**Kick-off: two-wheeled mini race car robot**

A components maker wants a small robot car for schools and clubs. It has two driven wheels, is steered from a phone over Bluetooth LE, and carries a plug-in area on top where students build their own circuits. The plan is 10,000 a year. The customer has its own production lines and toolroom. It will also sell the drive units, the cell holder and the plug-in area separately, so we design these and don't buy them in.

**Size and mass**
- At most 130 mm long, 125 mm wide and 140 mm high, wiring included.
- At most 450 g with cells, plus 100 g of students' additions.

**Driving**
- Smooth indoor floors and tabletops, dry, with some dust.
- 0.5 m/s on the level with fresh cells.
- A 10 degree ramp with the additions on board.
- Motors on 6 V from household cells to IEC sizes, for one hour of driving.
- Cars will hit walls. A blocked wheel at full supply must break nothing, and the phone link must survive it.
- The electronics run an 8 hour school day on one charge.

**Plug-in area**
- At least 350 contacts at 2.54 mm pitch, for 0.64 mm square pins.
- It takes the common stackable controller boards: 51 x 23 mm, with rows of 16 and 12 pins 20.32 mm apart.
- A hand presses these boards in with up to 50 N while the car stands on its wheels.
- The first exercise is a temperature and humidity reading.

**Drive units**
- They must swap with common hobby gearmotors. That means a 5.4 mm shaft with flats 3.7 mm apart on both sides, and two holes for screws of up to 3 mm, 17.3 mm apart and 20.5 mm behind the shaft.

**Assembly**
- Students build the car from sub-assemblies with hand tools and no soldering.

Processes and suppliers are open.

**Design reasoning**

I start with the ramp, because it sizes the drive. At the limit the car weighs 450 + 100 g, so a 10 degree slope pulls it back with 0.55 × 9.81 × sin 10° = 0.94 N. On wheels of 30 mm radius that is 14 mN m each, or about 16 with rolling drag. The other load is the hand: 50 N on the controller, which goes through the whole car to the floor.

**Stacking it into 130 x 125 mm**

Four AA cells give 6 V, and their box comes out at 68 x 63 mm. A 400-point plug-in board needs 83 x 55 mm. End to end they take 151 mm. Side by side they take 118 mm, which leaves no room for wheels within 125. So I stack three decks with two 23 mm bays: drives below, cells in the middle, electronics on top.

Each deck is a 100 mm disc with flats 86 mm apart, and the wheels run beside the flats. All three are the same part, so 30,000 a year come off one progressive die, in 1.5 mm 5052-H32 aluminium, anodised. The shared pattern brings spare holes to every deck. At the top deck's middle they leave about 49 mm of metal across. Treated as a beam on its posts, 74 mm apart, it sees 50 × 74 / 4 = 925 N mm over 18.3 mm³, or about 50 MPa. That is well under the alloy's yield of some 190.

The third support is an 8 mm acetal ball, 63 mm behind the axle. It snaps into a nylon cup pressed on a brass post. Its crown runs on the post's end, so the weight doesn't wedge it in the cup.

Nothing on the car carries the nose, and the controller's front edge lies 6.6 mm ahead of the axle. Pressed there, 50 N tips the car with 330 N mm, and its weight holds it down with only 0.385 × 9.81 × 15 = 57. A fixed skid won't do: to clear the foot of a 10 degree ramp, it has to let the car tip by more than 10 degrees before it touches the floor. So a loose beech block comes in the box, 50 mm wide, 40 mm long and 16.5 mm high. The student slides it under the bottom deck's front edge, which is 17 mm off the floor, until it meets the screw head there, and takes it away to drive.

**Getting torque from a small motor**

A size 130 brushed motor turns 9,600 rpm at 6 V. Through 1:48 it gives 200 rpm at the wheel, 0.63 m/s on 60 mm tyres, with 80 mN m stalled and 20 mN m for continuous use. Dropping one 2:1 stage would double the speed but leave 10 mN m continuous, and the ramp needs 16. I keep 1:48.

The motor lies lengthwise, so the first stage turns the corner: an 8-tooth pinion on a 24-tooth crown gear. Then come 9:36, 10:20 and 10:20, all on two axes 11.2 mm apart. The fast stages have module 0.5. The slow ones have 0.75, because they carry the torque. At the last wheel 80 mN m on a 7.5 mm radius is 10.7 N. Over a 2.85 mm face, with a form factor of 0.25, that makes 20 MPa at the root, which acetal carries. All the gears are moulded.

The output turns in plain bores in the housing. An all-acetal axle would be simpler, but a hand that presses over the axle puts 25 N on each wheel, 8 mm outside the bearing. Where the 3 mm axle is bare between the gears, the bending is 160 N mm over 2.65 mm³, or 60 MPa, too near yield for a plastic that creeps. A thicker one would eat into the 1.5 mm of plastic under the teeth of the small pinion that runs on it. So a steel core, 3 x 20 mm, runs through the middle. The output gear is pressed on one end and a stub on the other, and each carries a standard flatted shaft. That shaft sees 25 × 6 / 10.5 = 14 MPa.

The ABS housing halves close on the gears from one side and take two tapping screws. A clear TPU strap holds the motor in its neck.

**Holding the drives without tall hardware**

The gearbox is 22.5 mm high in a 23 mm bay, so there is no room for a flange above or below it. A flat bracket on its inner face has four tabs that stand in deck slots and are trapped when the standoffs are tightened. M3 nuts would strike the decks: half the 17 mm pitch plus a 3.2 mm corner radius is 11.7 mm, and only 11.5 is there. M2.5 nuts clear by 0.1 mm. The brackets also space the decks, so the lower bay needs only two brass standoffs. The upper bay has four, placed round the battery box.

**Two supplies**

One set of cells for everything fails at the wall. With both motors stalled, 4.5 ohm each with its bridge and 1.1 ohm in the supply, worn cells at 4.4 V sag to about 3.0 V, and the controller needs 3.3. So the logic has its own 500 mAh lithium cell, taped under the middle deck and charged over USB. At 50 mA it lasts 10 hours.

On the motor side, one stalled motor draws 6 / (4 + 1.1 + 0.5) = 1.1 A. With the supply's resistance estimated, that is too near the bridge's 1.2 A, so the cut-off below must guard the bridge too. Both motors together draw 1.8 A, just where the resettable fuse in the battery box trips. The box's slide switch sits under the top deck's window.

**The plug-in board**

The ABS body holds 60 five-way clips and four 25-way rails in phosphor bronze, 400 points in all. At 600,000 clips a year they can only be stamped. The controller plugs into the clips, the motor driver stacks on it, and the sensor board sits at the front with four jumpers. Motor leads climb through the rear rim slots to plugs on pins clamped in the driver's terminals, so students solder nothing.

**Making and building**

Wheels, housings, gears and battery box are moulded, which asks for draft on most walls; teeth, journals and running bores go without. Standoffs are turned from hexagon brass. Motors, switch, fuse, screws, headers and terminal blocks are bought.

The order is: gearboxes, brackets, wheels; bottom deck with caster; drives dropped into their slots; middle deck; battery box between its rubber pads; top deck; then, with the block under the nose, boards and leads. To change cells, the student takes out the top deck's four screws, lifts it, takes the box out and turns it over, and then opens its one screw. That is the slowest job on the car.

**Check against the brief**

Not yet in the model below: a cut-off for each motor. It holds up the release. So do the chips of the three boards, among them the Bluetooth LE radio that steers the car and the temperature and humidity sensor: they have to be chosen, but for the TB6612 motor bridge, and laid out. The loose beech block isn't modelled either, but the three sizes above are enough to saw it.

- Size: met. It is 109.5 mm wide over the wheel screws, about 117 mm long and about 124 mm high over the wire loops, within 125, 130 and 140.
- Mass: 385 g estimated; to be weighed.
- Speed: to be tested. On the level each wheel carries only the rolling drag, about 2 mN m. A motor that takes some 0.45 A at the ramp's 16 mN m and 1.5 A at the 80 of a stall then takes about 0.22 A. The supply and the bridges lose 0.44 × 1.1 + 0.22 × 0.5 = 0.6 V of 6, which leaves 0.57 of the 0.63 m/s, and the drag slows the motors by another 2/80, to about 0.55. These currents are estimates, and the ball's rubbing on its post could use up the margin. If the car falls short, the motor needs a faster winding; as that draws more current, the fuse, the bridge, the teeth at stall and the hour of driving would have to be worked out again.
- Ramp: torque met, 16 of 20 mN m. Grip is to be tested, and so is the fuse, since a long climb draws close to the 0.9 A it holds. It holds less when warm, so a larger one has to be chosen with the cut-offs. Going down nose first with additions at the front, the car may tip, as the weak spots below show.
- One hour of driving: to be tested. I expect up to 0.8 A.
- Electronics for 8 hours: met on paper, 10 hours at an estimated 50 mA.
- Blocked wheel: missed for the motor, to be tested for the teeth. The 80 mN m stall torque makes 20 MPa at the most loaded tooth, but the motor's full torque without losses could reach an estimated 0.23 N m, and so about 57 MPa, near acetal's limit. One stalled motor's 1.1 A may also fail to trip the fuse, and its winding then takes 1.1² × 4 = 5 W, enough to burn it out and make the can too hot to touch. The driver board needs a current cut-off for each motor that works whatever the students program, with a delay that lets a start through. Its circuit has to be worked out, and the range is narrow: it must pass the ramp's 0.45 A and trip at the 4.4 / (1.1 + 4.5 / 2) / 2 = 0.66 A that each motor draws when both stall on worn cells. The link is safe, since it has its own cell. The bump itself isn't shown: the plug-in board hits the wall first, 6.8 mm ahead of the deck and on foam tape alone, so the deck needs a bumper.
- Contacts and controller format: met, 400 points against 350, and rows 8 × 2.54 = 20.32 mm apart. The temperature and humidity board has its place.
- 50 N press: met at the controller's middle, and at its front edge with the block under the nose. The sensor reaches 3.4 mm past the deck's edge, but its five pins need only some 50 × 5 / 28 = 9 N. That tips the car over the block with 31 N mm, against 3.8 × 49 = 186 from its weight.
- Hobby gearmotor fit: met on the holes, 3.1 mm wide, 17.3 mm apart and 20.5 mm behind the shaft. The shaft is 5.4 x 3.7 mm at its root, but its draft takes 0.16 mm off by the end, so the grip of other makers' wheels is to be tested.
- Hand assembly: met, with screws, nuts and plugs; the soldering is inside the sub-assemblies.

Some weak spots remain. The 8 mm ball, with its cup's lip 2.6 mm off the floor, will catch on carpet edges and raised joints. I estimate the centre of mass about 15 mm behind the axle, so a hard stop can dip the nose, and additions belong at the rear. But the board's free columns are at the front. With 100 g there, some 20 mm ahead of the axle, the centre of mass is only (385 × 15 - 100 × 20) / 485 = 8 mm behind it, and nose-down on the ramp the car tips if that centre lies over 8 / tan 10° = 45 mm high. Its height has to be worked out, and the axle moved forward if need be. If the student forgets the block, the nose also dips under a hand that plugs in a wire ahead of the axle. The brackets' 0.2 mm slot play lets a wheel lean by up to half a degree. The output bearings are only 1.5 mm long and unsealed, so dust will wear them. For the floors in the brief they need a seal, such as a felt ring. The switch knob lies below the deck's surface and needs a fingernail. There are no encoders or brakes, so straight running depends on two like motors.

design.py (build123d, millimetres) builds the pieces and their assembly, and ends with product, the parts list, where each made piece names the folder of its shop programs. Its other words: bodies: what moves as one, the first standing still; joins: how the copies of a body hold; joints: a tree, each at 0 in the pose drawn; couples: gears, screws, belts and cables; rolls: how it runs on the floor; cables: drawn only; order: each copy with the way it comes from, and how far; show: about six seconds of the product at work; slack: loose by nature, but captive; along: threaded on before the wire is fixed; yearly: how many are made in a year; spec: the ratings, loads, sizes and flows of such a product; drives: what moves each axis. Part 1 of 3:

FILE: design.py
"""Two-wheeled mini race car robot: three decks, two gearmotors, a ball caster, and a breadboard with the electronics.

The caster is at +x (the rear), the left wheel at -y.
"""

import math

from build123d import *


UP = (Align.CENTER, Align.CENTER, Align.MIN)
DOWN = (Align.CENTER, Align.CENTER, Align.MAX)
SIDES = (-1, 1)
DRAFT = 1  # degrees, on moulded walls
FINE_DRAFT, BORE_DRAFT = 0.6, 0.7  # on ribs and shafts; on core pins
SHUT_DRAFT = 3  # where the mould's halves shut on each other
PRESS = 0.04  # interference in plastic; a knurl bites deeper

# Decks and motor brackets
SHEET = 1.5
DECK_D, DECK_W = 100, 86
BAY = 23
AXLE_Z = 30
BOTTOM_Z = AXLE_Z - BAY / 2 - SHEET  # undersides of the decks
MIDDLE_Z = BOTTOM_Z + SHEET + BAY
TOP_Z = MIDDLE_Z + SHEET + BAY
M3_HOLE = 3.2
CORNER = 0.4  # radius of punched corners
CENTRE_HOLE = 15
CASTER_X, INNER_X, CORNER_XY = 47, 40, 33
CROSS_X, CROSS_Y = -16.3, 16
CROSS_ALONG, CROSS_ACROSS = (18, 5), (6, 15)
WINDOW_X, WINDOW_Y, WINDOW = 31.2, -5.5, (12.4, 24)  # takes a micro servo
SERVO_PITCH, SERVO_HOLE = 28, 2.2
RIM_R, RIM_SLOT, RIM_FROM, RIM_TO = 46, 3.4, 8, 33
BRACKET_X, BRACKET_Y, BRACKET_W, TAB_W = 4.2, 22, 14.4, 4.4
TAB_PITCH, TAB_PLAY = BRACKET_W - TAB_W, 0.2
TAB_SLOT = TAB_W + 2 * CORNER  # a tab stands between its slot's round corners, and its root radius inside the slot
MOUNT_PITCH, MOUNT_HOLE = 17.3, 3.1
BOLT, BOLT_L, BOLT_HOLE, BOLT_PITCH = 2.5, 25, 2.7, 17  # the M2.5 nuts clear both decks at any angle
PAIRED_HOLES = [(-CORNER_XY, CORNER_XY), (CORNER_XY, CORNER_XY), (-12.5, 33), (12.5, 33), (CROSS_X, 26.5), (CROSS_X, 5.5),
                (-8.5, 23.5), (-8.5, 8.5), (0, 15), (20, 20.2), (20, 7.7)]
SINGLE_HOLES = [(-CASTER_X, 0), (-INNER_X, 0), (INNER_X, 0), (CASTER_X, 0), (-30.8, -23), (-32, 25.2)]  # the last two: Arduino Uno
DECK_HOLES = [(x, side * y, M3_HOLE) for x, y in PAIRED_HOLES for side in SIDES] + [(x, y, M3_HOLE) for x, y in SINGLE_HOLES]
DECK_HOLES += [(WINDOW_X, WINDOW_Y + side * SERVO_PITCH / 2, SERVO_HOLE) for side in SIDES] + [(0, 0, CENTRE_HOLE)]
DECK_SLOTS = [(-31.4, -14.8, 0), (13.8, 20.4, 0)] + [(a, b, side * 10) for a, b in ((-38.4, -27), (9.6, 16.2)) for side in SIDES]  # centres of the ends, y
PAIRED_WINDOWS = [(0, 38, 12.2, 3), (0, 26.2, 7.5, 3.2)] + [(BRACKET_X + side * TAB_PITCH / 2, BRACKET_Y, TAB_SLOT, SHEET + TAB_PLAY) for side in SIDES]
DECK_WINDOWS = [(x, side * y, w, h) for x, y, w, h in PAIRED_WINDOWS for side in SIDES] + [(WINDOW_X, WINDOW_Y, *WINDOW)]
RIM_ARCS = [start for half in (0, 180) for start in (half + RIM_FROM, half - RIM_TO)]

# Standoffs, screws, caster
HEX_AF, HEX_CHAMFER = 4.7, 0.4
M3, M3_PITCH = 3, 0.5
STANDOFF_THREAD, STANDOFF_DRILL = 6, 8
M3_NUT, BOLT_NUT = (5.5, 2.4), (5, 2)  # ISO 4032: across flats, height
LOWER_POSTS = [(-INNER_X, 0), (INNER_X, 0)]
UPPER_POSTS = [(-CORNER_XY, -CORNER_XY), (-CORNER_XY, CORNER_XY)] + [(RIM_R * math.cos(math.radians(a)), RIM_R * math.sin(math.radians(a))) for a in (-31, 19)]
POST_L, STUD_L, RELIEF_D, RELIEF_L = 6, 6, 2.3, 1.5
BALL_D, BALL_PLAY, CUP_MOUTH = 8, 0.1, 7.8  # the ball snaps through the mouth
CUP_D, CUP_TOP, LIP_D, LIP_Z, LIP_H = 13, BOTTOM_Z - POST_L, 15.4, 2.6, 0.8
SPIGOT_D, SPIGOT_L, SPIGOT_PRESS = 3.6, CUP_TOP - BALL_D, 0.08  # knurled; the ball's crown runs on its end

# Gearmotor: z along the output shaft toward the wheel, x toward the motor, origin on the parting plane
GB_FRONT, GB_REAR, GB_W, GB_HALF, GB_CORNER, GB_WALL = -11.5, 25.3, 22.5, 9.4, 4, 1.2
GB_ROOM = GB_HALF - GB_WALL
MOUNT_X, MOUNT_BOSS = 20.5, 5.6
AXLE_X, MOTOR_Y = BRACKET_X - MOUNT_X, BRACKET_Y + SHEET / 2 + GB_HALF
LUG_X, LUG_W, LUG_L, LUG_T, LUG_HOLE = -14, 5, 5, 1.3, 2.6
NECK_END, NECK_D, NECK_HALF = 37, 22.3, 8.7
HOOK_X, HOOK_W, HOOK_T, HOOK_REACH, HOOK_UNDER, HOOK_TOP = 31, 4.6, 1.8, 1.3, 10, 11.1
PEG_D, PEG_H = 4, 2
DOWEL_X, DOWEL_Y, DOWEL_D, DOWEL_H, DOWEL_BOSS = -8.2, 8, 1.6, 2.5, 3.8
CASE_SCREW_X, CASE_SCREW_Y, CASE_SCREW_BOSS, CASE_SCREW_SEAT = 22.6, 4.7, 5, 7.9
CASE_SCREW, CASE_SCREW_L = 1.7, 14
CORNER_CORE_X, CORNER_CORE_Y, CORNER_CORE_D, CORNER_CORE_H = 23.6, 7.4, 1.4, 7.5  # cores out the lump behind each mounting hole
SHAFT_D, SHAFT_FLATS, SHAFT_END, SHAFT_PILOT = 5.4, 3.7, 18.4, 1.6
JOURNAL_D, JOURNAL_END, THRUST_D, THRUST_Z = 6, 10.8, 8.4, 7.9
PIN_D, PIN_L, PIN_FLOOR = 2, 18, 8.4  # idler pin
PIN_END_ROOM = 0.7  # in the cover's bore, for the longest pin that ISO 2338 allows
CORE_D, CORE_L, KNURL_L, STUB_D = 3, 20, 4.5, 5.2  # output core, and the stub's sleeve round it
KNURL_D, CORE_POINT = 2.75, 0.2  # the core's ends under their straight knurl of 0.5 pitch, whose crests rise to CORE_D and pass the second gear's bore
PIN_SEAT, GEAR_RUN, JOURNAL_RUN = 0.04, 0.08, 0.12  # play of the pin in its seats, the loose gears on their steel and the journals
MODULE, LATER_MODULE = 0.5, 0.75  # of the two fast stages, and of the two that carry the torque
PRESSURE, BACKLASH, TIP_CUT = math.radians(20), 0.1, 0.08  # the pinions' tips are cut back by so many modules
PINION_T, CROWN_T = 8, 24
FIRST_PAIR, LATER_PAIR = (9, 36), (10, 20)  # teeth of the spur stages, 1:48 in all
PINION_SHIFT, FIRST_SHIFT, LATER_SHIFT = 0.3, 0.4, 0.3
CENTRES_IN = 0.05  # the tooth forces part the axes again by up to 0.16, which leaves a contact ratio of 1.15 or more
IDLER_X = MODULE * sum(FIRST_PAIR) / 2 - CENTRES_IN
RATIO = CROWN_T / PINION_T * FIRST_PAIR[1] / FIRST_PAIR[0] * (LATER_PAIR[1] / LATER_PAIR[0]) ** 2
CROWN_Z, CROWN_ROOT, CROWN_TIP, CROWN_IN, CROWN_OUT, CROWN_TOP = -4.1, -2.8, -1.75, 6, 7, 1.6  # on its seat, where the pinion pushes it
SECOND_Z, THIRD_Z, OUTPUT_Z = -0.9, 2.9, 4.9  # undersides of the large wheels
END_PLAY, SLEEVE_D, PINION_L, LEAD_IN = 0.15, 4.4, 4.5, 0.3
GEAR_TOP = THRUST_Z - END_PLAY
SECOND_FACE, THIRD_FACE = 1.9, 1.7  # the output wheel reaches up to the thrust face
GATE_R, GATE_WELL_D, GATE_WELL_H = 5.2, 1.7, 0.6  # the output gear's gate is sunk in a well, outside the track of the second gear's thrust face
STRAP_T, STRAP_BEND, STRAP_W, STRAP_RING, EYE_W, EYE_FROM, EYE_TO, EYE_WINDOW = 0.9, 2.4, 9.2, 17, 11.6, 28.6, 37.6, (4.8, 5.2)

# Size 130 motor: z along the shaft from the can's front, x across the round sides
CAN_D, CAN_FLATS, CAN_L, CAN_WALL, CAP_L = 20.1, 15.1, 20, 0.5, 5
NOSE_D, NOSE_H, TAIL_D, TAIL_H, TAIL_FLAT = 6.1, 1.6, 10, 2, 3.6
ROTOR_OUT, ROTOR_BACK, ROTOR_SHAFT = 9, 28.7, 2
STACK_D, STACK_Z, STACK_L, COMMUTATOR_D, BRUSH_Z = 13, -5, 10, 3, -21.7
TAG_X, TAG_OUT = 5.8, 9.6
MOTOR_REAR = GB_REAR + CAN_L + CAP_L

# Wheel: z outward, origin in its mid-plane
TYRE_D, TYRE_W, TYRE_EDGE, RIBS, RIB_GAP, RIB_DEPTH = 60, 8, 1.1, 120, 0.6, 0.5
RIM_OUT, RIM_IN, RIDGE_D, RIDGE_W = 51, 47.6, 56, 2.6
TYRE_STRETCH = 1.2  # its bore and groove are so much under the rim
HUB_D, HUB_FLOOR, HUB_BOSS, HUB_BOSS_H, HUB_HOLE, HUB_HOLE_R = 19, 2.4, 8.6, 4.8, 3, 6.3
SPOKES, SPOKE_W, SPOKE_SLOT, SLOT_FROM, SLOT_TO, SPOKE_BLEND = 5, 5, 2.2, 11.6, 22.8, 1
WHEEL_Z = SHAFT_END + HUB_FLOOR - TYRE_W / 2
WHEEL_TURN = 168
WHEEL_SCREW, WHEEL_SCREW_L, COLLAR_D, COLLAR_T = 2, 8, 5, 0.5

# Battery box: origin in the middle of the seam
BOX_L, BOX_W, BOX_CORNER, BOX_EDGE, BOX_WALL, CASE_H, LID_H = 68, 63, 2.5, 2, 1.4, 12.5, 6.5
BUMPER_D, BUMPER_H, OFFCUT = 10, 3, (44, 24, 1.5)  # the top deck squeezes the bumpers by 0.5
BOX_X, BOX_Y, BOX_Z = 4, 12, MIDDLE_Z + SHEET + OFFCUT[2] + LID_H  # pushed in until the right tyre clears it by 1.5
ROOF, FLOOR = CASE_H - BOX_WALL, BOX_WALL - LID_H
CELL_D, CELL_L, CELL_PITCH, CELL_Z = 14.3, 50.3, 14.9, (ROOF + FLOOR) / 2  # IEC LR6 (AA)
CELL_YS = [(k - 1.5) * CELL_PITCH for k in range(4)]
SPRING_D, SPRING_WIRE, SPRING_L, SPRING_FREE = 4.5, 0.5, 5, 8
PLATE_T, PLATE_LOW, PLATE_HIGH, LINK_W, END_W = 0.3, -2, 10.4, 22.6, 7.7
PLATE_Z = (PLATE_LOW + PLATE_HIGH) / 2
TANG_W, TANG_ROOT, TANG_L, TANG_GAP, TANG_BEND = 2, 9.4, 3.5, 0.5, 1.2  # a barb lanced from each plate
TANG_ANGLE, TANG_FREE = 4, 2  # as it sits against the wall, and how much further it is bent
GUIDE_LAP, GUIDE_LIP, GUIDE_END, PLATE_PLAY = 0.8, 0.95, 6, 0.06  # slotted guides over both edges of each plate; the lips are lower than a cell's pip
FRONT_PLATE = -32  # inner faces of the contacts
REAR_PLATE = FRONT_PLATE + CELL_L + SPRING_L
PARTITION_X, RIB_T, SADDLES, SADDLE_H = REAR_PLATE + 1.15, 1.3, (-19, 10), 4
SWITCH_X, SWITCH_Y, SWITCH_BODY, SWITCH_TRAVEL, KNOB, KNOB_PROUD = 28.4, -17.2, (4, 11.6, 5), 3, 3, 2
SWITCH_PIN, SWITCH_PIN_T, SWITCH_SEAT, SWITCH_PLAY = 3, 0.4, 2.5, 0.2
FUSE_BODY, FUSE_Y, FUSE_Z, FUSE_PITCH, FUSE_LEAD, FUSE_LAP = (3, 12.2, 7.4), -10.4, -1, 5.1, 0.5, 2.5
CABLE_TIE_BUNDLE = 3  # drawn round the two leads inside the wall, which it stops against when they are pulled
CABLE_TIE_W = 2.5  # strap width
CABLE_TIE_T = 1  # strap thickness
CABLE_TIE_HEAD_L = 5  # head length, along the strap
CABLE_TIE_HEAD_W = 4.7  # width over all, across the head or its screw eye
CABLE_TIE_HEAD_H = 3.6  # head height, outward from the bundle
CABLE_TIE_HOLE = 0  # screw hole in the eye, 0 without one
CABLE_TIE_EYE_T = 0  # thickness of the eye, 0 without one
LEAD_Y, LEAD_Z, LEAD_HOLE = 25.6, 7, 3.8
VENT_Y, VENT_Z, VENT_W, VENT_H = 16.6, 2.2, 2.6, 1.6  # two small windows in the rear wall
LID_SCREW_X, LID_SCREW_SEAT, LID_BOSS, BOSS_ROOT = 28.6, -1.4, 4.6, 0.5
CATCH_W, CATCH_Z, CATCH_H, CATCH_T, CATCH_PLAY, BARB = 4.2, 7.5, 2, 1.2, 0.15, 0.45
LIP_L, LIP_Y = 4, 12
RAMP_W, RAMP_H, RAMP_PLAY = 0.9, 1.5, 0.4  # in the lid's front rim: the cells push the contacts' free edges outward, and closing leads them back in
BUMPERS = [(-26.5, 18), (21, 15), (-26.5, -18), (13, -24)]

# Logic cell: it lies across the lower bay under the middle deck, ahead of the motor screws
POUCH, POUCH_BOARD, POUCH_X, TAPE = (37, 30, 5), 4, -19, (20, 28, 1)

# Breadboard: 400 points on the 2.54 mm (0.1 inch) grid
P, PIN, PIN_POINT = 2.54, 0.64, 0.4
BB_L, BB_W, BB_H, BB_X, BACKING_T = 83, 54.6, 8.5, -15.3, 1
BB_Z = TOP_Z + SHEET + BACKING_T
BB_TOP = BB_Z + BB_H
COLUMNS = [(k - 14.5) * P for k in range(30)]
ROWS = [(k + 1.5) * P for k in range(5)]
RAILS = [8 * P, 9 * P]
RAIL_POINTS = [(6 * group + k - 14) * P for group in range(5) for k in range(5)]
POINT_TOP, POINT_LOW, GROOVE_W, GROOVE_H, SEAM_Y = 1.5, 0.8, 2.6, 2.4, 17.6
CLIP_SLOT, CLIP_ROOM = 1.54, 6.1
BORDER_CORES = [(0, 25.4, 48, 1.4), (35.5, 25.4, 9, 1.4), (39.5, 9.3, 1.4, 12)]  # in each quarter
DOVETAIL_W, DOVETAIL_OUT, DOVETAIL_H, SIDE_DOVETAILS, END_DOVETAILS = 2.8, 1.5, 5, (-27.5, 27.5), (-22, 0, 22)
DOVETAIL_PLAY = 0.1  # at the top of its socket, which widens downward to lead the tail in
CLIP_T, CLIP_BEND, CLIP_W, CLIP_LEG, CLIP_SPINE, FINGER_W = 0.2, 0.4, 1.3, 5.1, 1.6, 1.8
CLIP_GAP, FLARE, FLARE_L = 0.24, 15, 0.6  # the waist grips wire from 0.4; the mouth takes a pin's point anywhere in the hole above it
CLIP_LEAN = math.degrees(math.asin((CLIP_W - CLIP_T - CLIP_GAP) / 2 / CLIP_LEG))

BOARD_T, FEATHER_L, FEATHER_W, BOARD_CORNER, BOARD_HOLE, PIN_HOLE, PAD_D = 1.6, 20 * P, 9 * P, P, 2.5, 1, 1.7
FEATHER_HOLES = [(a * 9 * P, b * 3.5 * P) for a in SIDES for b in SIDES]
LONG_ROW = [((k - 7.5) * P, -4 * P) for k in range(16)]
SHORT_ROW = [((k - 3.5) * P, 4 * P) for k in range(12)]
SPARE_PADS = [(x, y - math.copysign(P, y)) for x, y in LONG_ROW[1:-1] + SHORT_ROW[:-1]]
FEATHER_X, FEATHER_Y, FEATHER_Z = BB_X + COLUMNS[-1] - LONG_ROW[-1][0], P / 2, BB_TOP + 1.5
SOCKET_H, BAR_H, HEADER_W, MATING_L, SOLDER_L, LEG_L = 8.5, 2.5, 2.5, 6, 3, 8.5
DRIVER_Z = FEATHER_Z + BOARD_T + SOCKET_H + BAR_H
POLE_PITCH, BLOCK_BACK, BLOCK_FRONT, BLOCK_H, ENTRY_Z, BLOCK_HOLE = 3.5, 3.2, 3.6, 8.5, 2.3, 1.2
BLOCK_X, CAGE, CAGE_FOOT, CAGE_TOP, WELL_D, CLAMP_SCREW, CLAMP_SCREW_L = 21, 2.8, 0.6, 5.2, 2.7, 2, 3.5
BLOCK_GROOVE_X, BLOCK_GROOVE = -2.4, (0.8, 0.3, 6)  # in each side face: width, depth, height
BLOCKS = [(BLOCK_X, -POLE_PITCH, 0), (BLOCK_X, POLE_PITCH, 0), (-BLOCK_X, -POLE_PITCH, 180), (-BLOCK_X, POLE_PITCH, 180), (-14.2, 7.7, 90)]  # x, y, facing
PIN_REACH, PIN_SLOPE, PLUG_FROM, PLUG_L = 4.8, 50, 7, 14
JST_X, JST_Y, JST_PITCH, JST_HOLE, JST_BODY = -14.6, 5, 2, 0.8, (6, 7.6, 4.8)  # JST PH socket
SENSOR_L, SENSOR_W = 7 * P, 16
SENSOR_ROW = [((k - 2) * P, P - SENSOR_W / 2) for k in range(5)]
SENSOR_HOLES = [(side * 2.5 * P, SENSOR_W / 2 - P) for side in SIDES]
SENSOR_X, SENSOR_Y, SENSOR_Z = BB_X + COLUMNS[3], ROWS[4] - SENSOR_ROW[0][1], BB_TOP + BAR_H
ROUND_PLUG_D, ROUND_PLUG_L = 2.4, 8.5


def polar(radius, radians):
    return radius * math.cos(radians), radius * math.sin(radians)


def lean(height, degrees=DRAFT):
    return height * math.tan(math.radians(degrees))


def turned(points):
    """A half section (radius, z) to revolve about z."""
    with BuildSketch(Plane.XZ) as section:
        Polygon(*points, align=None)
    return section.sketch


def flatted(d, flats, z=0):
    """A circle with two flats that face +y and -y."""
    with BuildSketch(Plane.XY.offset(z)) as outline:
        Circle(d / 2)
        Rectangle(d + 1, flats, mode=Mode.INTERSECT)
    return outline.sketch


def post(places, d, z_from, z_to, draft=FINE_DRAFT, mode=Mode.ADD):
    """Round bosses, or cored holes, that narrow from z_from toward z_to."""
    height = abs(z_to - z_from)
    wide, narrow = d / 2, d / 2 - lean(height, draft)
    with Locations([(x, y, min(z_from, z_to)) for x, y in places]):
        if draft:
            Cone(*((wide, narrow) if z_to > z_from else (narrow, wide)), height, align=UP, mode=mode)
        else:
            Cylinder(wide, height, align=UP, mode=mode)


def lead_in(places, d, z, inward):
    """Chamfers the mouths of bores that open at z and run up (1) or down (-1)."""
    post(places, d + 2 * LEAD_IN, z, z + inward * LEAD_IN, 45, Mode.SUBTRACT)


def pads(rectangles, z):
    """Rectangles (x, y, length, width) at the height z."""
    with BuildSketch(Plane.XY.offset(z)) as outline:
        for x, y, length, width in rectangles:
            with Locations((x, y)):
                Rectangle(length, width)
    return outline.sketch


# Chassis

def make_deck():
    with BuildPart() as deck:
        with BuildSketch():
            add(flatted(DECK_D, DECK_W))
            for x, y, d in DECK_HOLES:
                with Locations((x, y)):
                    Circle(d / 2, mode=Mode.SUBTRACT)
            for a, b, y in DECK_SLOTS:
                with Locations(((a + b) / 2, y)):
                    SlotCenterToCenter(b - a, M3_HOLE, mode=Mode.SUBTRACT)
            for x, y, length, width in DECK_WINDOWS:
                with Locations((x, y)):
                    RectangleRounded(length, width, CORNER, mode=Mode.SUBTRACT)
            for start in RIM_ARCS:
                SlotArc(Edge.make_circle(RIM_R, start_angle=start, end_angle=start + RIM_TO - RIM_FROM), RIM_SLOT, mode=Mode.SUBTRACT)
            with BuildSketch(mode=Mode.SUBTRACT) as crosses:
                with Locations([(CROSS_X, side * CROSS_Y) for side in SIDES]):
                    Rectangle(*CROSS_ALONG)
                    Rectangle(*CROSS_ACROSS)
                fillet(crosses.vertices(), CORNER)
        extrude(amount=SHEET)
    return deck.part


def make_motor_bracket():
    with BuildPart() as bracket:
        with BuildSketch() as outline:
            Rectangle(BRACKET_W, BAY + 2 * SHEET)
            with Locations([(0, side * (BAY / 2 + SHEET)) for side in SIDES]):
                Rectangle(BRACKET_W - 2 * TAB_W, 2 * SHEET, mode=Mode.SUBTRACT)
            fillet(outline.vertices(), CORNER)
            with GridLocations(0, BOLT_PITCH, 1, 2):
                Circle(BOLT_HOLE / 2, mode=Mode.SUBTRACT)
        extrude(amount=SHEET)
    return bracket.part


def hexagon(flats, length, edge):
    """Hexagon bar with its corners chamfered at both ends."""
    corner = flats / 2 / math.cos(math.pi / 6) + 0.01
    with BuildPart() as bar:
        with BuildSketch():
            RegularPolygon(flats / 2, 6, major_radius=False)
        extrude(amount=length)
        revolve(turned([(0, 0), (corner - edge, 0), (corner, edge), (corner, length - edge), (corner - edge, length), (0, length)]), Axis.Z, mode=Mode.INTERSECT)
    return bar.part


def tapped_hole(threaded, drilled):
    """Half section of a blind M3 hole that opens at z = 0."""
    core = (M3 - M3_PITCH) / 2
    return [(0, 0), (M3 / 2, 0), (M3 / 2, threaded), (core, threaded), (core, drilled), (0, drilled + lean(core, 31))]


def make_standoff():
    hole = tapped_hole(STANDOFF_THREAD, STANDOFF_DRILL)
    with BuildPart() as standoff:
        add(hexagon(HEX_AF, BAY, HEX_CHAMFER))
        revolve(turned(hole), Axis.Z, mode=Mode.SUBTRACT)
        revolve(turned([(r, BAY - z) for r, z in hole]), Axis.Z, mode=Mode.SUBTRACT)
    return standoff.part


def make_caster_post():
    top = POST_L + STUD_L
    with BuildPart() as stem:
        add(hexagon(HEX_AF, POST_L, HEX_CHAMFER))
        revolve(turned([(0, POST_L), (RELIEF_D / 2, POST_L), (RELIEF_D / 2, POST_L + RELIEF_L), (M3 / 2, POST_L + RELIEF_L),
                        (M3 / 2, top - HEX_CHAMFER), (M3 / 2 - HEX_CHAMFER, top), (0, top)]), Axis.Z)
        revolve(turned([(0, -SPIGOT_L), (SPIGOT_D / 2 - LEAD_IN, -SPIGOT_L), (SPIGOT_D / 2, LEAD_IN - SPIGOT_L), (SPIGOT_D / 2, 0), (0, 0)]), Axis.Z)
    return stem.part


def make_caster_cup():
    """It guides the ball at its equator and keeps it in; the weight goes from the ball's crown straight into the post."""
    seat = BALL_D / 2 + BALL_PLAY
    middle, roof = LIP_Z + math.sqrt(seat ** 2 - (CUP_MOUTH / 2) ** 2), BALL_D + BALL_PLAY
    with BuildPart() as cup:
        revolve(turned([(0, LIP_Z), (LIP_D / 2, LIP_Z), (LIP_D / 2, LIP_Z + LIP_H), (CUP_D / 2 + lean(CUP_TOP - LIP_Z, 2), LIP_Z + LIP_H + 0.4), (CUP_D / 2, CUP_TOP), (0, CUP_TOP)]), Axis.Z)
        fillet(cup.edges().group_by(Axis.Z)[-1], 0.8)
        with BuildSketch(Plane.XZ) as room:
            with BuildLine():
                Polyline((seat, middle), (seat - lean(roof - middle), roof), (0, roof), (0, LIP_Z), (CUP_MOUTH / 2, LIP_Z))
                RadiusArc((CUP_MOUTH / 2, LIP_Z), (seat, middle), -seat)
            make_face()
            fillet(room.vertices().group_by(Axis.Y)[-1].sort_by(Axis.X)[-1], 1)
        revolve(axis=Axis.Z, mode=Mode.SUBTRACT)
        post([(0, 0)], SPIGOT_D - SPIGOT_PRESS, roof, CUP_TOP, 0, Mode.SUBTRACT)
    return cup.part


def make_caster_ball():
    with BuildPart() as ball:
        Sphere(BALL_D / 2)
    return ball.part


def pan_screw(d, length, head_d, head_h, point=0.0):
    """Pan head screw with a cross recess; a tapping screw has a point."""
    tip = (0.1 * d, -length) if point else (0.38 * d, -length)
    with BuildPart() as screw:
        with BuildSketch(Plane.XZ):
            with BuildLine():
                Polyline((0.28 * head_d, head_h), (0, head_h), (0, -length), tip, (d / 2, (point or 0.12 * d) - length), (d / 2, 0), (head_d / 2, 0), (head_d / 2, 0.45 * head_h))
                TangentArc((head_d / 2, 0.45 * head_h), (0.28 * head_d, head_h), tangent=(0, 1))
            make_face()
        revolve(axis=Axis.Z)
        for plane in (Plane.XZ, Plane.YZ):
            with BuildSketch(plane):
                Polygon((-0.27 * head_d, head_h + 0.2), (-0.08 * head_d, 0.3 * head_h), (0.08 * head_d, 0.3 * head_h), (0.27 * head_d, head_h + 0.2), align=None)
            extrude(amount=0.06 * head_d, both=True, mode=Mode.SUBTRACT)
    return screw.part


def make_deck_screw():
    return pan_screw(M3, 6, 5.6, 2.4)


def make_motor_screw():
    return pan_screw(BOLT, BOLT_L, 5, 2.1)


def make_gearbox_screw():
    return pan_screw(CASE_SCREW, CASE_SCREW_L, 3.2, 1.4, 1.4)


def make_lid_screw():
    return pan_screw(WHEEL_SCREW, WHEEL_SCREW_L, 3.8, 1.65, 1.6)


def make_wheel_screw():
    with BuildPart() as screw:
        add(pan_screw(WHEEL_SCREW, WHEEL_SCREW_L, 3.6, 1.8, 1.6))
        Cylinder(COLLAR_D / 2, COLLAR_T, align=UP)
    return screw.part


def hexagon_nut(d, flats, height):
    with BuildPart() as nut:
        add(hexagon(flats, height, 0.4))
        Cylinder(d / 2, height, align=UP, mode=Mode.SUBTRACT)
    return nut.part


def make_nut():
    return hexagon_nut(M3, *M3_NUT)


def make_motor_nut():
    return hexagon_nut(BOLT, *BOLT_NUT)


# Gearbox

def gearbox_outline(inset):
    with BuildSketch() as outline:
        with Locations(((GB_FRONT + GB_REAR) / 2, 0)):
            Rectangle(GB_REAR - GB_FRONT - 2 * inset, GB_W - 2 * inset)
        fillet(outline.vertices().group_by(Axis.X)[0], GB_CORNER - inset)
    return outline.sketch


def neck_section(d, half, x):
    with BuildSketch(Plane.YZ.offset(x)) as section:
        Circle(d / 2)
        Rectangle(d + 1, 2 * half, mode=Mode.INTERSECT)
    return section.sketch


def motor_bore():
    return neck_section(CAN_D + 0.1, CAN_FLATS / 2 + 0.05, GB_REAR - 1)


MOUNTS = [(MOUNT_X, side * MOUNT_PITCH / 2) for side in SIDES]
BOLTS = [(MOUNT_X, side * BOLT_PITCH / 2) for side in SIDES]
CASE_SCREWS = [(CASE_SCREW_X, side * CASE_SCREW_Y) for side in SIDES]
DOWELS = [(DOWEL_X, side * DOWEL_Y) for side in SIDES]


def hook_window():
    """The opening under the hook's lip."""
    return pads([(HOOK_X - HOOK_REACH / 2 - 0.1, 0, HOOK_REACH + 0.2, HOOK_W + 0.4)], CAN_FLATS / 2 - 0.5)


def gearbox_half():
    """What both halves share: shell, lug, neck, hook, bosses and the bores for the output and the motor's nose."""
    with BuildPart() as room:
        extrude(gearbox_outline(GB_WALL), GB_ROOM, taper=DRAFT)
        for places, d in ((MOUNTS, MOUNT_BOSS), (CASE_SCREWS, CASE_SCREW_BOSS), (DOWELS, DOWEL_BOSS)):
            post(places, d, GB_ROOM, 0, DRAFT, Mode.SUBTRACT)
        with BuildSketch(Plane.XY.offset(GB_ROOM)):  # a web across each front corner joins the dowel's boss to the wall
            with Locations([Location((DOWEL_X, side * DOWEL_Y, 0), 90 - side * 45) for side in SIDES]):
                Rectangle(2 * DOWEL_BOSS, DOWEL_BOSS, align=(Align.CENTER, Align.MIN))
        extrude(amount=-GB_ROOM, taper=DRAFT, mode=Mode.SUBTRACT)
        extrude(pads([(CASE_SCREW_X + 0.4, side * (MOUNT_PITCH / 2 - 0.4), 4, 5) for side in SIDES], GB_ROOM), -GB_ROOM, taper=DRAFT, mode=Mode.SUBTRACT)
        post([(0, 0)], THRUST_D, GB_ROOM, THRUST_Z, 0, Mode.SUBTRACT)
    with BuildPart() as neck:
        extrude(neck_section(NECK_D, NECK_HALF, GB_REAR - 0.5), NECK_END - GB_REAR + 1)
        extrude(pads([(NECK_END / 2, 0, NECK_END, 2 * GB_W)], 0), GB_HALF, taper=DRAFT, mode=Mode.INTERSECT)
    with BuildPart() as cradle:
        extrude(motor_bore(), NECK_END)
        extrude(pads([(GB_REAR - lean(CAN_FLATS / 2) + NECK_END / 2, 0, NECK_END, 2 * GB_W)], 0), GB_HALF, taper=DRAFT, mode=Mode.INTERSECT)
    with BuildPart() as half:
        extrude(gearbox_outline(0), GB_HALF, taper=DRAFT)
        fillet(half.edges().group_by(Axis.Z)[-1].sort_by(Axis.X)[:-1], 0.6)
        add(room.part, mode=Mode.SUBTRACT)
        add(neck.part)
        add(cradle.part, mode=Mode.SUBTRACT)
        with BuildSketch() as lug:
            with Locations((GB_FRONT - LUG_L / 2 + 0.25, 0)):
                Rectangle(LUG_L + 0.5, LUG_W)
            fillet(lug.vertices().group_by(Axis.X)[0], 0.8)
            with Locations((LUG_X, 0)):
                Circle(LUG_HOLE / 2, mode=Mode.SUBTRACT)
        extrude(amount=LUG_T)
        with BuildSketch(Plane.XZ) as hook:
            Polygon((HOOK_X, NECK_HALF), (HOOK_X + HOOK_T, NECK_HALF), (HOOK_X + HOOK_T, HOOK_TOP), (HOOK_X - HOOK_REACH, HOOK_TOP),
                    (HOOK_X - HOOK_REACH, HOOK_UNDER), (HOOK_X, HOOK_UNDER), align=None)
            fillet(hook.vertices().group_by(Axis.Y)[-1].sort_by(Axis.X)[-1], 1.2)
        extrude(amount=HOOK_W / 2, both=True)
        extrude(hook_window(), HOOK_UNDER - CAN_FLATS / 2 + 0.5, mode=Mode.SUBTRACT)
        with Locations((GB_REAR - NOSE_H - 0.2, 0, 0)):
            Cylinder(NOSE_D / 2 + 0.05, 2 * NOSE_H, rotation=(0, 90, 0), align=UP, mode=Mode.SUBTRACT)
        post([(0, 0)], JOURNAL_D + JOURNAL_RUN, THRUST_Z, GB_HALF, 0, Mode.SUBTRACT)
        post(DOWELS, 2, GB_HALF, GB_HALF - 2.5, 0, Mode.SUBTRACT)
        post([(CORNER_CORE_X, side * CORNER_CORE_Y) for side in SIDES], CORNER_CORE_D, 0, CORNER_CORE_H, BORE_DRAFT, Mode.SUBTRACT)
        post(MOUNTS, MOUNT_HOLE + 2 * lean(GB_HALF, BORE_DRAFT), 0, GB_HALF, BORE_DRAFT, Mode.SUBTRACT)
    return half.part


def make_gearbox_cover():
    """The half on the wheel's side."""
    with BuildPart() as cover:
        add(gearbox_half())
        post([(IDLER_X, 0)], SLEEVE_D, GB_ROOM, THRUST_Z, 0)
        post([(IDLER_X, 0)], PEG_D, GB_HALF, GB_HALF + PEG_H, 0)
        post([(IDLER_X, 0)], PIN_D + PIN_SEAT, THRUST_Z, PIN_L - PIN_FLOOR + PIN_END_ROOM, 0, Mode.SUBTRACT)
        lead_in([(IDLER_X, 0)], PIN_D + PIN_SEAT, THRUST_Z, 1)
        post(DOWELS, DOWEL_D + 0.1, 0, DOWEL_H + 0.5, 0, Mode.SUBTRACT)
        post(CASE_SCREWS, CASE_SCREW + 0.4, 0, GB_HALF, BORE_DRAFT, Mode.SUBTRACT)
        post(CASE_SCREWS, 2 * CASE_SCREW, CASE_SCREW_SEAT, GB_HALF, 0, Mode.SUBTRACT)
    return cover.part


def make_gearbox_base():
    """The half on the bracket's side."""
    seat = -CROWN_Z
    with BuildPart() as base:
        add(gearbox_half())
        post([(IDLER_X, 0)], SLEEVE_D, GB_ROOM, seat, DRAFT)
        post([(IDLER_X, 0)], PIN_D + PIN_SEAT, seat, PIN_FLOOR, 0, Mode.SUBTRACT)
        lead_in([(IDLER_X, 0)], PIN_D + PIN_SEAT, seat, 1)
        post(DOWELS, DOWEL_D, 0, -DOWEL_H, 0)
        chamfer(base.edges().group_by(Axis.Z)[0], 0.3)
        post(CASE_SCREWS, 0.85 * CASE_SCREW, 0, CASE_SCREW_L - CASE_SCREW_SEAT + 1.5, BORE_DRAFT, Mode.SUBTRACT)
    return base.part


def half_tooth(module, teeth, shift, radius):
    """Half the angle that an involute tooth spans at a radius."""
    pitch = module * teeth / 2
    thick = module * (math.pi / 2 + 2 * shift * math.tan(PRESSURE)) - BACKLASH / 2
    angle = math.acos(min(pitch * math.cos(PRESSURE) / radius, 1))
    return thick / (2 * pitch) + math.tan(PRESSURE) - PRESSURE - math.tan(angle) + angle


def spur(module, teeth, shift):
    """An involute wheel's outline, one tooth on +x."""
    pitch, step = module * teeth / 2, 2 * math.pi / teeth
    root, tip = pitch - module * (1.25 - shift), pitch + module * (1 + shift - (TIP_CUT if teeth < 12 else 0))
    start = max(root, pitch * math.cos(PRESSURE))
    flank = [(r, half_tooth(module, teeth, shift, r)) for r in (start, (start + tip) / 2, tip)]
    foot = flank[0][1]
    edges = []
    for at in (k * step for k in range(teeth)):
        edges += [Edge.make_three_point_arc(*(polar(r, at + side * a) for r, a in flank)) for side in SIDES]
        edges += [Edge.make_line(polar(root, at + side * foot), polar(start, at + side * foot)) for side in SIDES if start > root]
        edges.append(Edge.make_line(*(polar(tip, at + side * flank[-1][1]) for side in SIDES)))
        edges.append(Edge.make_line(polar(root, at + foot), polar(root, at + step - foot)))
    return Face(Wire(edges))


def wheel_of(module, teeth, shift, z_from, z_to, turn=0):
    extrude(spur(module, teeth, shift).moved(Location((0, 0, z_from), turn)), z_to - z_from, dir=(0, 0, 1))


def later_pinion(z_from, z_to):
    """With a gap on +x and -x, where the next wheel has a tooth."""
    wheel_of(LATER_MODULE, LATER_PAIR[0], LATER_SHIFT, z_from, z_to, 180 / LATER_PAIR[0])


def make_pinion():
    with BuildPart() as pinion:
        wheel_of(MODULE, PINION_T, PINION_SHIFT, 0, PINION_L)
        post([(0, 0)], ROTOR_SHAFT - PRESS, 0, PINION_L, 0, Mode.SUBTRACT)
    return pinion.part


def crown_section(radius):
    """A face tooth at a radius: the rack tooth that the pinion rolls on there."""
    rolling = radius * PINION_T / CROWN_T
    slope = math.tan(math.acos(MODULE * PINION_T / 2 * math.cos(PRESSURE) / rolling))
    thick = 2 * math.pi * radius / CROWN_T - 2 * rolling * half_tooth(MODULE, PINION_T, PINION_SHIFT, rolling) - 1.5 * BACKLASH
    root, tip = (min(thick / 2 - (z + rolling) * slope, 0.45 * 2 * math.pi * radius / CROWN_T) for z in (CROWN_ROOT, CROWN_TIP))
    with BuildSketch(Plane.YZ.offset(radius)) as section:
        Polygon((-root, CROWN_ROOT), (root, CROWN_ROOT), (tip, CROWN_TIP), (-tip, CROWN_TIP), align=None)
    return section.sketch


def make_crown_gear():
    with BuildPart() as tooth:
        loft([crown_section(CROWN_IN), crown_section(CROWN_OUT)])
    with BuildPart() as crown:
        post([(0, 0)], 2 * CROWN_OUT + 0.4, CROWN_Z, CROWN_ROOT, 0)
        with PolarLocations(0, CROWN_T):
            add(tooth.part)
        wheel_of(MODULE, FIRST_PAIR[0], FIRST_SHIFT, CROWN_ROOT, CROWN_TOP)
        post([(0, 0)], PIN_D + GEAR_RUN, CROWN_Z, CROWN_TOP, 0, Mode.SUBTRACT)
    return crown.part


def make_second_gear():
    """Runs loose on the output core."""
    top = OUTPUT_Z - END_PLAY
    with BuildPart() as gear:
        wheel_of(MODULE, FIRST_PAIR[1], -FIRST_SHIFT, SECOND_Z, SECOND_Z + SECOND_FACE)
        later_pinion(SECOND_Z + SECOND_FACE, top)
        post([(0, 0)], CORE_D + GEAR_RUN, SECOND_Z, top, 0, Mode.SUBTRACT)
        lead_in([(0, 0)], CORE_D + GEAR_RUN, SECOND_Z, 1)
    return gear.part


def make_third_gear():
    """Runs loose on the idler pin, above the crown gear."""
    foot = CROWN_TOP + END_PLAY
    with BuildPart() as gear:
        post([(0, 0)], SLEEVE_D, foot, THIRD_Z, 0)
        wheel_of(LATER_MODULE, LATER_PAIR[1], -LATER_SHIFT, THIRD_Z, THIRD_Z + THIRD_FACE)
        later_pinion(THIRD_Z + THIRD_FACE, GEAR_TOP)
        post([(0, 0)], PIN_D + GEAR_RUN, foot, GEAR_TOP, 0, Mode.SUBTRACT)
    return gear.part


def shaft_section(z, more=0.0):
    """The flatted shaft of a TT gearmotor, 5.4 x 3.7, with its draft."""
    less = 2 * lean(z - JOURNAL_END, FINE_DRAFT) - more
    return flatted(SHAFT_D - less, SHAFT_FLATS - less, z)


def shaft_end(foot):
    """Journal and flatted shaft, bored for the core from foot and for the wheel's screw from the end."""
    wide, narrow, step = (CORE_D - PRESS) / 2, (KNURL_D - PRESS) / 2, CORE_L / 2 - KNURL_L
    post([(0, 0)], JOURNAL_D, GEAR_TOP, JOURNAL_END - LEAD_IN, 0)
    post([(0, 0)], JOURNAL_D, JOURNAL_END - LEAD_IN, JOURNAL_END, 40)
    loft([shaft_section(JOURNAL_END), shaft_section(SHAFT_END)])
    revolve(turned([(0, foot), (wide, foot), (wide, step - LEAD_IN), (narrow, step), (narrow, CORE_L / 2), (0, CORE_L / 2)]), Axis.Z, mode=Mode.SUBTRACT)
    lead_in([(0, 0)], CORE_D - PRESS, foot, 1)
    post([(0, 0)], SHAFT_PILOT, SHAFT_END + HUB_FLOOR - WHEEL_SCREW_L - 1, SHAFT_END, 0, Mode.SUBTRACT)


GATE_WELL = polar(GATE_R, math.radians(180 - WHEEL_TURN))  # behind a tooth, where the rim is thickest


def make_output_gear():
    with BuildPart() as gear:
        wheel_of(LATER_MODULE, LATER_PAIR[1], -LATER_SHIFT, OUTPUT_Z, GEAR_TOP, -WHEEL_TURN)
        shaft_end(OUTPUT_Z)
        post([GATE_WELL], GATE_WELL_D, OUTPUT_Z, OUTPUT_Z + GATE_WELL_H, 10, Mode.SUBTRACT)
    return gear.part


def make_output_stub():
    foot = END_PLAY - SECOND_Z
    with BuildPart() as stub:
        post([(0, 0)], STUB_D, GEAR_TOP - 1, foot)
        post([(0, 0)], THRUST_D - 0.4, GEAR_TOP - 1, GEAR_TOP, 0)
        shaft_end(foot)
    return stub.part


def steel_pin(d, length):
    with BuildPart() as pin:
        Cylinder(d / 2, length, align=UP)
        chamfer(pin.edges().filter_by(GeomType.CIRCLE), 0.2)
    return pin.part


CORE_END = [(0, 0), (KNURL_D / 2 - CORE_POINT, 0), (KNURL_D / 2, CORE_POINT), (KNURL_D / 2, KNURL_L), (CORE_D / 2, KNURL_L + LEAD_IN)]
CORE_SECTION = CORE_END + [(r, CORE_L - z) for r, z in CORE_END[::-1]]


def make_output_core():
    """Stepped down and knurled at both ends, where the stub and the output gear are pressed on."""
    with BuildPart() as core:
        revolve(turned(CORE_SECTION), Axis.Z)
    return core.part


def make_idler_pin():
    """Shut in between blind bores of the two halves."""
    return steel_pin(PIN_D, PIN_L)


def strap_inside(grow=0.0):
    """The room between the strap's legs, seen along y."""
    at_eye = NECK_HALF + 0.05 + grow
    front, rear = at_eye + lean(NECK_END - EYE_FROM), at_eye - lean(MOTOR_REAR + grow - NECK_END)
    with BuildSketch(Plane.XZ) as profile:
        Polygon((EYE_FROM, -front), (MOTOR_REAR + grow, -rear), (MOTOR_REAR + grow, rear), (EYE_FROM, front), align=None)
        fillet(profile.vertices().group_by(Axis.X)[-1], STRAP_BEND + grow)
    return profile.sketch


def eye_window():
    return pads([(HOOK_X + EYE_WINDOW[0] / 2, 0, *EYE_WINDOW)], 0)


def tail_outline(plane, more):
    """The D-shaped boss on the motor's cap."""
    with BuildSketch(plane) as outline:
        Circle(TAIL_D / 2 + more)
        with Locations((0, TAIL_FLAT + more + TAIL_D / 2)):
            Rectangle(2 * TAIL_D, TAIL_D, mode=Mode.SUBTRACT)
    return outline.sketch


def make_motor_strap():
    half = [(EYE_FROM, EYE_W / 2), (EYE_TO, EYE_W / 2 - 0.15), (EYE_TO + 0.8, STRAP_W / 2), (MOTOR_REAR + 2, STRAP_W / 2 - 0.25)]
    with BuildPart() as blank:
        with BuildSketch():
            Polygon(*[(x, -y) for x, y in half], *half[::-1], align=None)
        extrude(amount=GB_W, both=True)
        with BuildSketch(Plane.YZ.offset(MOTOR_REAR - STRAP_BEND)):
            Circle(STRAP_RING / 2)
        extrude(amount=2 * STRAP_BEND, taper=DRAFT)
    with BuildPart() as strap:
        extrude(strap_inside(STRAP_T), STRAP_RING, both=True)
        extrude(strap_inside(), STRAP_RING, both=True, mode=Mode.SUBTRACT)
        add(blank.part, mode=Mode.INTERSECT)
        extrude(eye_window(), GB_W, both=True, mode=Mode.SUBTRACT)
        extrude(tail_outline(Plane.YZ.offset(MOTOR_REAR), 0.1), 2 * STRAP_T, both=True, mode=Mode.SUBTRACT)
    return strap.part


# Size 130 motor

def make_motor_can():
    with BuildPart() as can:
        extrude(flatted(CAN_D, CAN_FLATS), -CAN_L)
        fillet(can.edges().group_by(Axis.Z)[-1], 0.9)
        Cylinder(NOSE_D / 2, NOSE_H, align=UP)
        extrude(flatted(CAN_D - 2 * CAN_WALL, CAN_FLATS - 2 * CAN_WALL, -CAN_WALL), CAN_WALL - CAN_L, mode=Mode.SUBTRACT)
        post([(0, 0)], NOSE_D - 2 * CAN_WALL, -CAN_WALL, NOSE_H - CAN_WALL, 0, Mode.SUBTRACT)
        post([(0, 0)], ROTOR_SHAFT + 1, 0, NOSE_H, 0, Mode.SUBTRACT)
        with Locations([(a * CAN_D / 2, b * 1.5, -CAN_L) for a in SIDES for b in SIDES]):
            Box(2.4, 1.6, 2, align=UP, mode=Mode.SUBTRACT)  # beside the tabs that hold the cap
    return can.part


def make_motor_bush():
    with BuildPart() as bush:
        post([(0, 0)], NOSE_D - 2 * CAN_WALL, -1, NOSE_H - CAN_WALL, 0)
        post([(0, 0)], ROTOR_SHAFT + 0.04, -1, NOSE_H, 0, Mode.SUBTRACT)
    return bush.part


def make_motor_magnet():
    inner, outer = STACK_D / 2 + 0.4, CAN_D / 2 - CAN_WALL
    with BuildPart() as magnet:
        revolve(turned([(inner, STACK_Z + 1), (outer, STACK_Z + 1), (outer, STACK_Z - STACK_L - 1), (inner, STACK_Z - STACK_L - 1)]).rotate(Axis.Z, -45), Axis.Z, 90)
    return magnet.part


def brush_strips():
    with BuildSketch(Plane.XY.offset(BRUSH_Z)) as strips:
        touch = COMMUTATOR_D / 2 + 0.02
        path = [(TAG_X, -TAG_OUT), (TAG_X, -4.5), (touch, -1.5), (touch, 2.5)]
        Polygon(*path, *[(x + 0.3, y + 0.15) for x, y in path[::-1]], align=None)
        mirror(about=Plane.YZ)
    return strips.sketch


def make_motor_brushes():
    """Two brushes, each in one with its solder tag."""
    with BuildPart() as brushes:
        extrude(brush_strips(), 0.9, both=True)
    return brushes.part


def make_motor_cap():
    rear = -CAN_L - CAP_L
    with BuildPart() as cap:
        extrude(flatted(CAN_D, CAN_FLATS, -CAN_L), -CAP_L)
        fillet(cap.edges().group_by(Axis.Z)[0], 2)
        extrude(tail_outline(Plane.XY.offset(rear), 0), -TAIL_H)
        extrude(flatted(CAN_D - 5, CAN_FLATS - 3, -CAN_L), 1.5 - CAP_L, mode=Mode.SUBTRACT)
        post([(a * CAN_D / 2, b * 1.5) for a in SIDES for b in SIDES], 2, rear, -CAN_L, 0, Mode.SUBTRACT)
        post([(0, 0)], ROTOR_SHAFT + 0.04, rear - TAIL_H, -CAN_L, 0, Mode.SUBTRACT)
        extrude(pads([(0, -2.9, 5, 1)], rear - TAIL_H), 1.5, mode=Mode.SUBTRACT)
        extrude(brush_strips(), 0.9, both=True, mode=Mode.SUBTRACT)
    return cap.part


def make_motor_rotor():
    with BuildPart() as rotor:
        with BuildSketch(Plane.XY.offset(STACK_Z)):  # three laminated poles
            Circle(STACK_D / 2)
            Circle(STACK_D / 2 - 1, mode=Mode.SUBTRACT)
            with PolarLocations(STACK_D / 2, 3, 60):
                Rectangle(4, 1.6, mode=Mode.SUBTRACT)
            with PolarLocations(3, 3):
                Rectangle(6, 1.6)
            Circle(2)
        extrude(amount=-STACK_L)
        post([(0, 0)], ROTOR_SHAFT, -ROTOR_BACK, ROTOR_OUT, 0)
        post([(0, 0)], COMMUTATOR_D, -1.1, STACK_Z, 0)
        post([(0, 0)], COMMUTATOR_D, STACK_Z, 1.6 - CAN_L - CAP_L, 0)
        ends = rotor.edges().group_by(Axis.Z)
        chamfer(ends[0] + ends[-1], 0.2)
    return rotor.part

def make_motor_coils():
    with BuildPart() as coil:
        with BuildSketch(Plane.YZ.offset(2.1)):
            with Locations((0, STACK_Z - STACK_L / 2)):
                RectangleRounded(5, STACK_L + 3.4, 1.7)
                Rectangle(1.6, STACK_L, mode=Mode.SUBTRACT)
        extrude(amount=2.7)
    with BuildPart() as coils:
        with PolarLocations(0, 3):
            add(coil.part)
    return coils.part


# Wheel

def wheel_openings():
    """The windows between the spokes and the slots in them, on the outer face."""
    half = TYRE_W / 2
    with BuildSketch(Plane.XY.offset(half)) as openings:
        Circle(RIM_IN / 2 - 0.1 + lean(half))
        Circle(HUB_D / 2 - lean(half), mode=Mode.SUBTRACT)
        with PolarLocations(RIM_IN / 4, SPOKES, 90):
            Rectangle(RIM_IN / 2 + 1, SPOKE_W - 2 * lean(half), mode=Mode.SUBTRACT)
        fillet(openings.vertices(), SPOKE_BLEND)
        with PolarLocations((SLOT_FROM + SLOT_TO) / 2, SPOKES, 90):
            RectangleRounded(SLOT_TO - SLOT_FROM, SPOKE_SLOT, 0.9)
    return openings.sketch


def make_wheel():
    half, ridge = TYRE_W / 2, RIDGE_W / 2
    outer = [(RIM_OUT / 2 - lean(half - ridge), half), (RIM_OUT / 2, ridge), (RIDGE_D / 2 - 0.4, ridge), (RIDGE_D / 2, ridge - 0.4)]
    with BuildPart() as wheel:
        revolve(turned([(0, 0), (0, half), *outer, *[(r, -z) for r, z in outer[::-1]], (RIM_IN / 2 + lean(half), -half), (RIM_IN / 2, 0)]), Axis.Z)
        extrude(wheel_openings(), -half, taper=DRAFT, mode=Mode.SUBTRACT)
        fillet([edge for rim in wheel.faces().sort_by(Axis.Z)[-1].inner_wires() for edge in rim.edges()], 0.3)
        post([(0, 0)], HUB_BOSS, 0, -HUB_BOSS_H, DRAFT)
        socket = [shaft_section(z, 0.04).moved(Pos(0, 0, -WHEEL_Z)) for z in (WHEEL_Z - HUB_BOSS_H, SHAFT_END)]
        loft(socket, mode=Mode.SUBTRACT)
        chamfer(wheel.faces().sort_by(Axis.Z)[0].inner_wires()[0].edges(), 0.4)
        post([(0, 0)], WHEEL_SCREW + 0.2, 0, half, 0, Mode.SUBTRACT)
        post([(side * HUB_HOLE_R, 0) for side in SIDES], HUB_HOLE, half, 0, mode=Mode.SUBTRACT)
        post([(0, side * HUB_HOLE_R) for side in SIDES], HUB_HOLE, 0, half - HUB_FLOOR, 0, Mode.SUBTRACT)
    return wheel.part


def make_tyre():
    half, ridge, seat = TYRE_W / 2, RIDGE_W / 2, (RIM_OUT - TYRE_STRETCH) / 2
    with BuildPart() as tyre:
        with BuildSketch(Plane.XZ) as section:
            with Locations(((seat + TYRE_D / 2) / 2, 0)):
                Rectangle(TYRE_D / 2 - seat, TYRE_W)
            fillet(section.vertices().group_by(Axis.X)[-1], TYRE_EDGE)
            chamfer(section.vertices().group_by(Axis.X)[0], TYRE_STRETCH / 2 + 0.2)
            with Locations((seat, 0)):
                Rectangle(RIDGE_D - RIM_OUT, 2 * ridge, mode=Mode.SUBTRACT)
        revolve(axis=Axis.Z)
        with PolarLocations(TYRE_D / 2, RIBS, 180 / RIBS):
            Box(2 * RIB_DEPTH, RIB_GAP, 2 * half, mode=Mode.SUBTRACT)
    return tyre.part


# Battery box

FRONT_PLATES = [(side * CELL_PITCH, LINK_W) for side in SIDES]
REAR_PLATES = [(CELL_YS[0], END_W), (0, LINK_W), (CELL_YS[3], END_W)]


def box_shell(height, walls=(), ribs=()):
    """A rounded tray from the seam up to height, or down if that is negative. Cross walls are rounded into its sides and floor, ribs into its floor."""
    way = math.copysign(1, height)
    with BuildPart() as room:
        with BuildSketch():
            RectangleRounded(BOX_L - 2 * BOX_WALL, BOX_W - 2 * BOX_WALL, BOX_CORNER - BOX_WALL)
        extrude(amount=height - way * BOX_WALL, taper=DRAFT)
        for wall in walls:
            add(wall, mode=Mode.SUBTRACT)
            fillet([edge for edge in room.edges(Select.NEW) if abs(edge.tangent_at().Z) > 0.9], BOX_WALL / 2)
        for rib in ribs:
            add(rib, mode=Mode.SUBTRACT)
        fillet(room.edges().group_by(Axis.Z)[-1 if way > 0 else 0], BOX_EDGE - BOX_WALL)
    with BuildPart() as shell:
        with BuildSketch():
            RectangleRounded(BOX_L, BOX_W, BOX_CORNER)
        extrude(amount=height, taper=DRAFT)
        fillet(shell.edges().group_by(Axis.Z)[-1 if way > 0 else 0], BOX_EDGE)
        add(room.part, mode=Mode.SUBTRACT)
    return shell.part


def saddles(z, height):
    """Cross ribs that cradle the cells."""
    with BuildPart() as ribs:
        extrude(pads([(x, 0, RIB_T, BOX_W - 1.5 * BOX_WALL) for x in SADDLES], z), height, taper=FINE_DRAFT)
        with Locations([(0, y, CELL_Z) for y in CELL_YS]):
            Cylinder(CELL_D / 2 + 0.25, BOX_L, rotation=(0, 90, 0), mode=Mode.SUBTRACT)
    return ribs.part


def plate_guides(face, inward, plates):
    """A slotted rib over each edge of the plates whose inner faces lie at x = face; the slots end where the plates stop."""
    length = GUIDE_LIP + PLATE_T + 1
    ribs = [(face + inward * (GUIDE_LIP - length / 2), y + side * (width + RIB_T - GUIDE_LAP) / 2, length, RIB_T + GUIDE_LAP) for y, width in plates for side in SIDES]
    slots = [(face - inward * PLATE_T / 2, y, PLATE_T + PLATE_PLAY, width + 2 * PLATE_PLAY) for y, width in plates]
    with BuildPart() as guides:
        extrude(pads(ribs, ROOF), GUIDE_END - ROOF, taper=FINE_DRAFT)
        extrude(pads(slots, PLATE_HIGH), -PLATE_HIGH, taper=-FINE_DRAFT, mode=Mode.SUBTRACT)
    return guides.part


def make_battery_case():
    pocket_end = (BOX_L - BOX_WALL) / 2
    with BuildPart() as partition:
        extrude(pads([(PARTITION_X, 0, BOX_WALL, BOX_W - 1.5 * BOX_WALL)], ROOF), -ROOF, taper=FINE_DRAFT)
    with BuildPart() as switch_seat:
        extrude(pads([((PARTITION_X + pocket_end) / 2, SWITCH_Y, pocket_end - PARTITION_X, SWITCH_BODY[1] + 2 * RIB_T)], ROOF), -SWITCH_SEAT)
    ribs = [saddles(ROOF, -SADDLE_H), plate_guides(FRONT_PLATE, 1, FRONT_PLATES), plate_guides(REAR_PLATE, -1, REAR_PLATES), switch_seat.part]
    with BuildPart() as case:
        add(box_shell(CASE_H, [partition.part], ribs))
        extrude(pads([(SWITCH_X, SWITCH_Y, SWITCH_BODY[0] + SWITCH_PLAY, SWITCH_BODY[1] + SWITCH_PLAY)], ROOF), -SWITCH_SEAT, mode=Mode.SUBTRACT)
        extrude(pads([(SWITCH_X, SWITCH_Y, KNOB + 0.4, KNOB + SWITCH_TRAVEL + 0.6)], ROOF), BOX_WALL, mode=Mode.SUBTRACT)
        post([(LID_SCREW_X, 0)], LID_BOSS, ROOF, 0)
        fillet(case.edges(Select.LAST).group_by(Axis.Z)[-1], BOSS_ROOT)
        post([(LID_SCREW_X, 0)], 0.85 * WHEEL_SCREW, 0, ROOF, BORE_DRAFT, Mode.SUBTRACT)
        with Locations((BOX_L / 2, LEAD_Y, LEAD_Z)):
            Cylinder(LEAD_HOLE / 2, 4, rotation=(0, 90, 0), mode=Mode.SUBTRACT)
        with Locations([(BOX_L / 2, side * VENT_Y, VENT_Z) for side in SIDES]):
            Box(4, VENT_W, VENT_H, align=UP, mode=Mode.SUBTRACT)
        with Locations((-BOX_L / 2, 0, CATCH_Z)):
            Box(4, CATCH_W + 0.4, CATCH_H + 0.2, align=UP, mode=Mode.SUBTRACT)
    return case.part


def make_battery_lid():
    """Its catch is a long, tapered arm. With the screw out, swinging the lid open by 4 degrees draws the barb from its window, unstrained."""
    root, top = BOX_WALL - BOX_L / 2 + CATCH_PLAY, CATCH_Z + CATCH_H
    neck, reach = root + lean(CATCH_Z), BARB + CATCH_PLAY
    ledge, rim = CATCH_Z + CATCH_PLAY, BOX_WALL - BOX_L / 2
    with BuildPart() as catch:
        with BuildSketch(Plane.XZ):
            Polygon((root - 0.5, FLOOR), (root + CATCH_T + lean(-FLOOR), FLOOR), (root + CATCH_T - lean(top), top), (neck, top), (neck - reach, ledge + 0.3),
                    (neck - reach, ledge), (neck, ledge), (root, 0), (root - 0.5, 0), align=None)
        extrude(amount=CATCH_W, both=True)
        extrude(pads([(root, 0, 8, CATCH_W)], FLOOR), LID_H + CASE_H, taper=FINE_DRAFT, mode=Mode.INTERSECT)
    with BuildPart() as lid:
        add(box_shell(-LID_H))
        for y, width in FRONT_PLATES:
            with BuildSketch(Plane.XZ.offset(-y)):
                Polygon((rim - RAMP_W, 0), (rim + lean(RAMP_H), -RAMP_H), (rim + lean(RAMP_H), 0), align=None)
            extrude(amount=width / 2 + RAMP_PLAY, both=True, mode=Mode.SUBTRACT)
        add(saddles(FLOOR, SADDLE_H))
        ledges = [(x, 0, length, BOX_W - 1.5 * BOX_WALL) for x, length in ((FRONT_PLATE - 0.4, 1.6), (REAR_PLATE + 0.2, RIB_T))]
        extrude(pads(ledges, FLOOR), PLATE_LOW - 0.1 - FLOOR, taper=FINE_DRAFT)
        inset = BOX_WALL + 0.05 + RIB_T / 2
        side_lips = [(LID_SCREW_X - 1, side * (BOX_W / 2 - inset), LIP_L, RIB_T) for side in SIDES]
        end_lips = [(BOX_L / 2 - inset, side * LIP_Y, RIB_T, LIP_L) for side in SIDES]
        feet = [(x, y + math.copysign(0.3, y), length, width + 0.6) for x, y, length, width in side_lips] + [(x + 0.3, y, length + 0.6, width) for x, y, length, width in end_lips]
        extrude(pads(feet, FLOOR), -FLOOR, taper=FINE_DRAFT)
        extrude(pads(side_lips + end_lips, -1), 2.5, taper=2)
        add(catch.part)
        post([(LID_SCREW_X, 0)], LID_BOSS + 2, FLOOR, 0)
        post([(LID_SCREW_X, 0)], LID_BOSS - 0.2, -LID_H, LID_SCREW_SEAT, mode=Mode.SUBTRACT)
        post([(LID_SCREW_X, 0)], WHEEL_SCREW + 0.2, LID_SCREW_SEAT, 0, 0, Mode.SUBTRACT)
    return lid.part
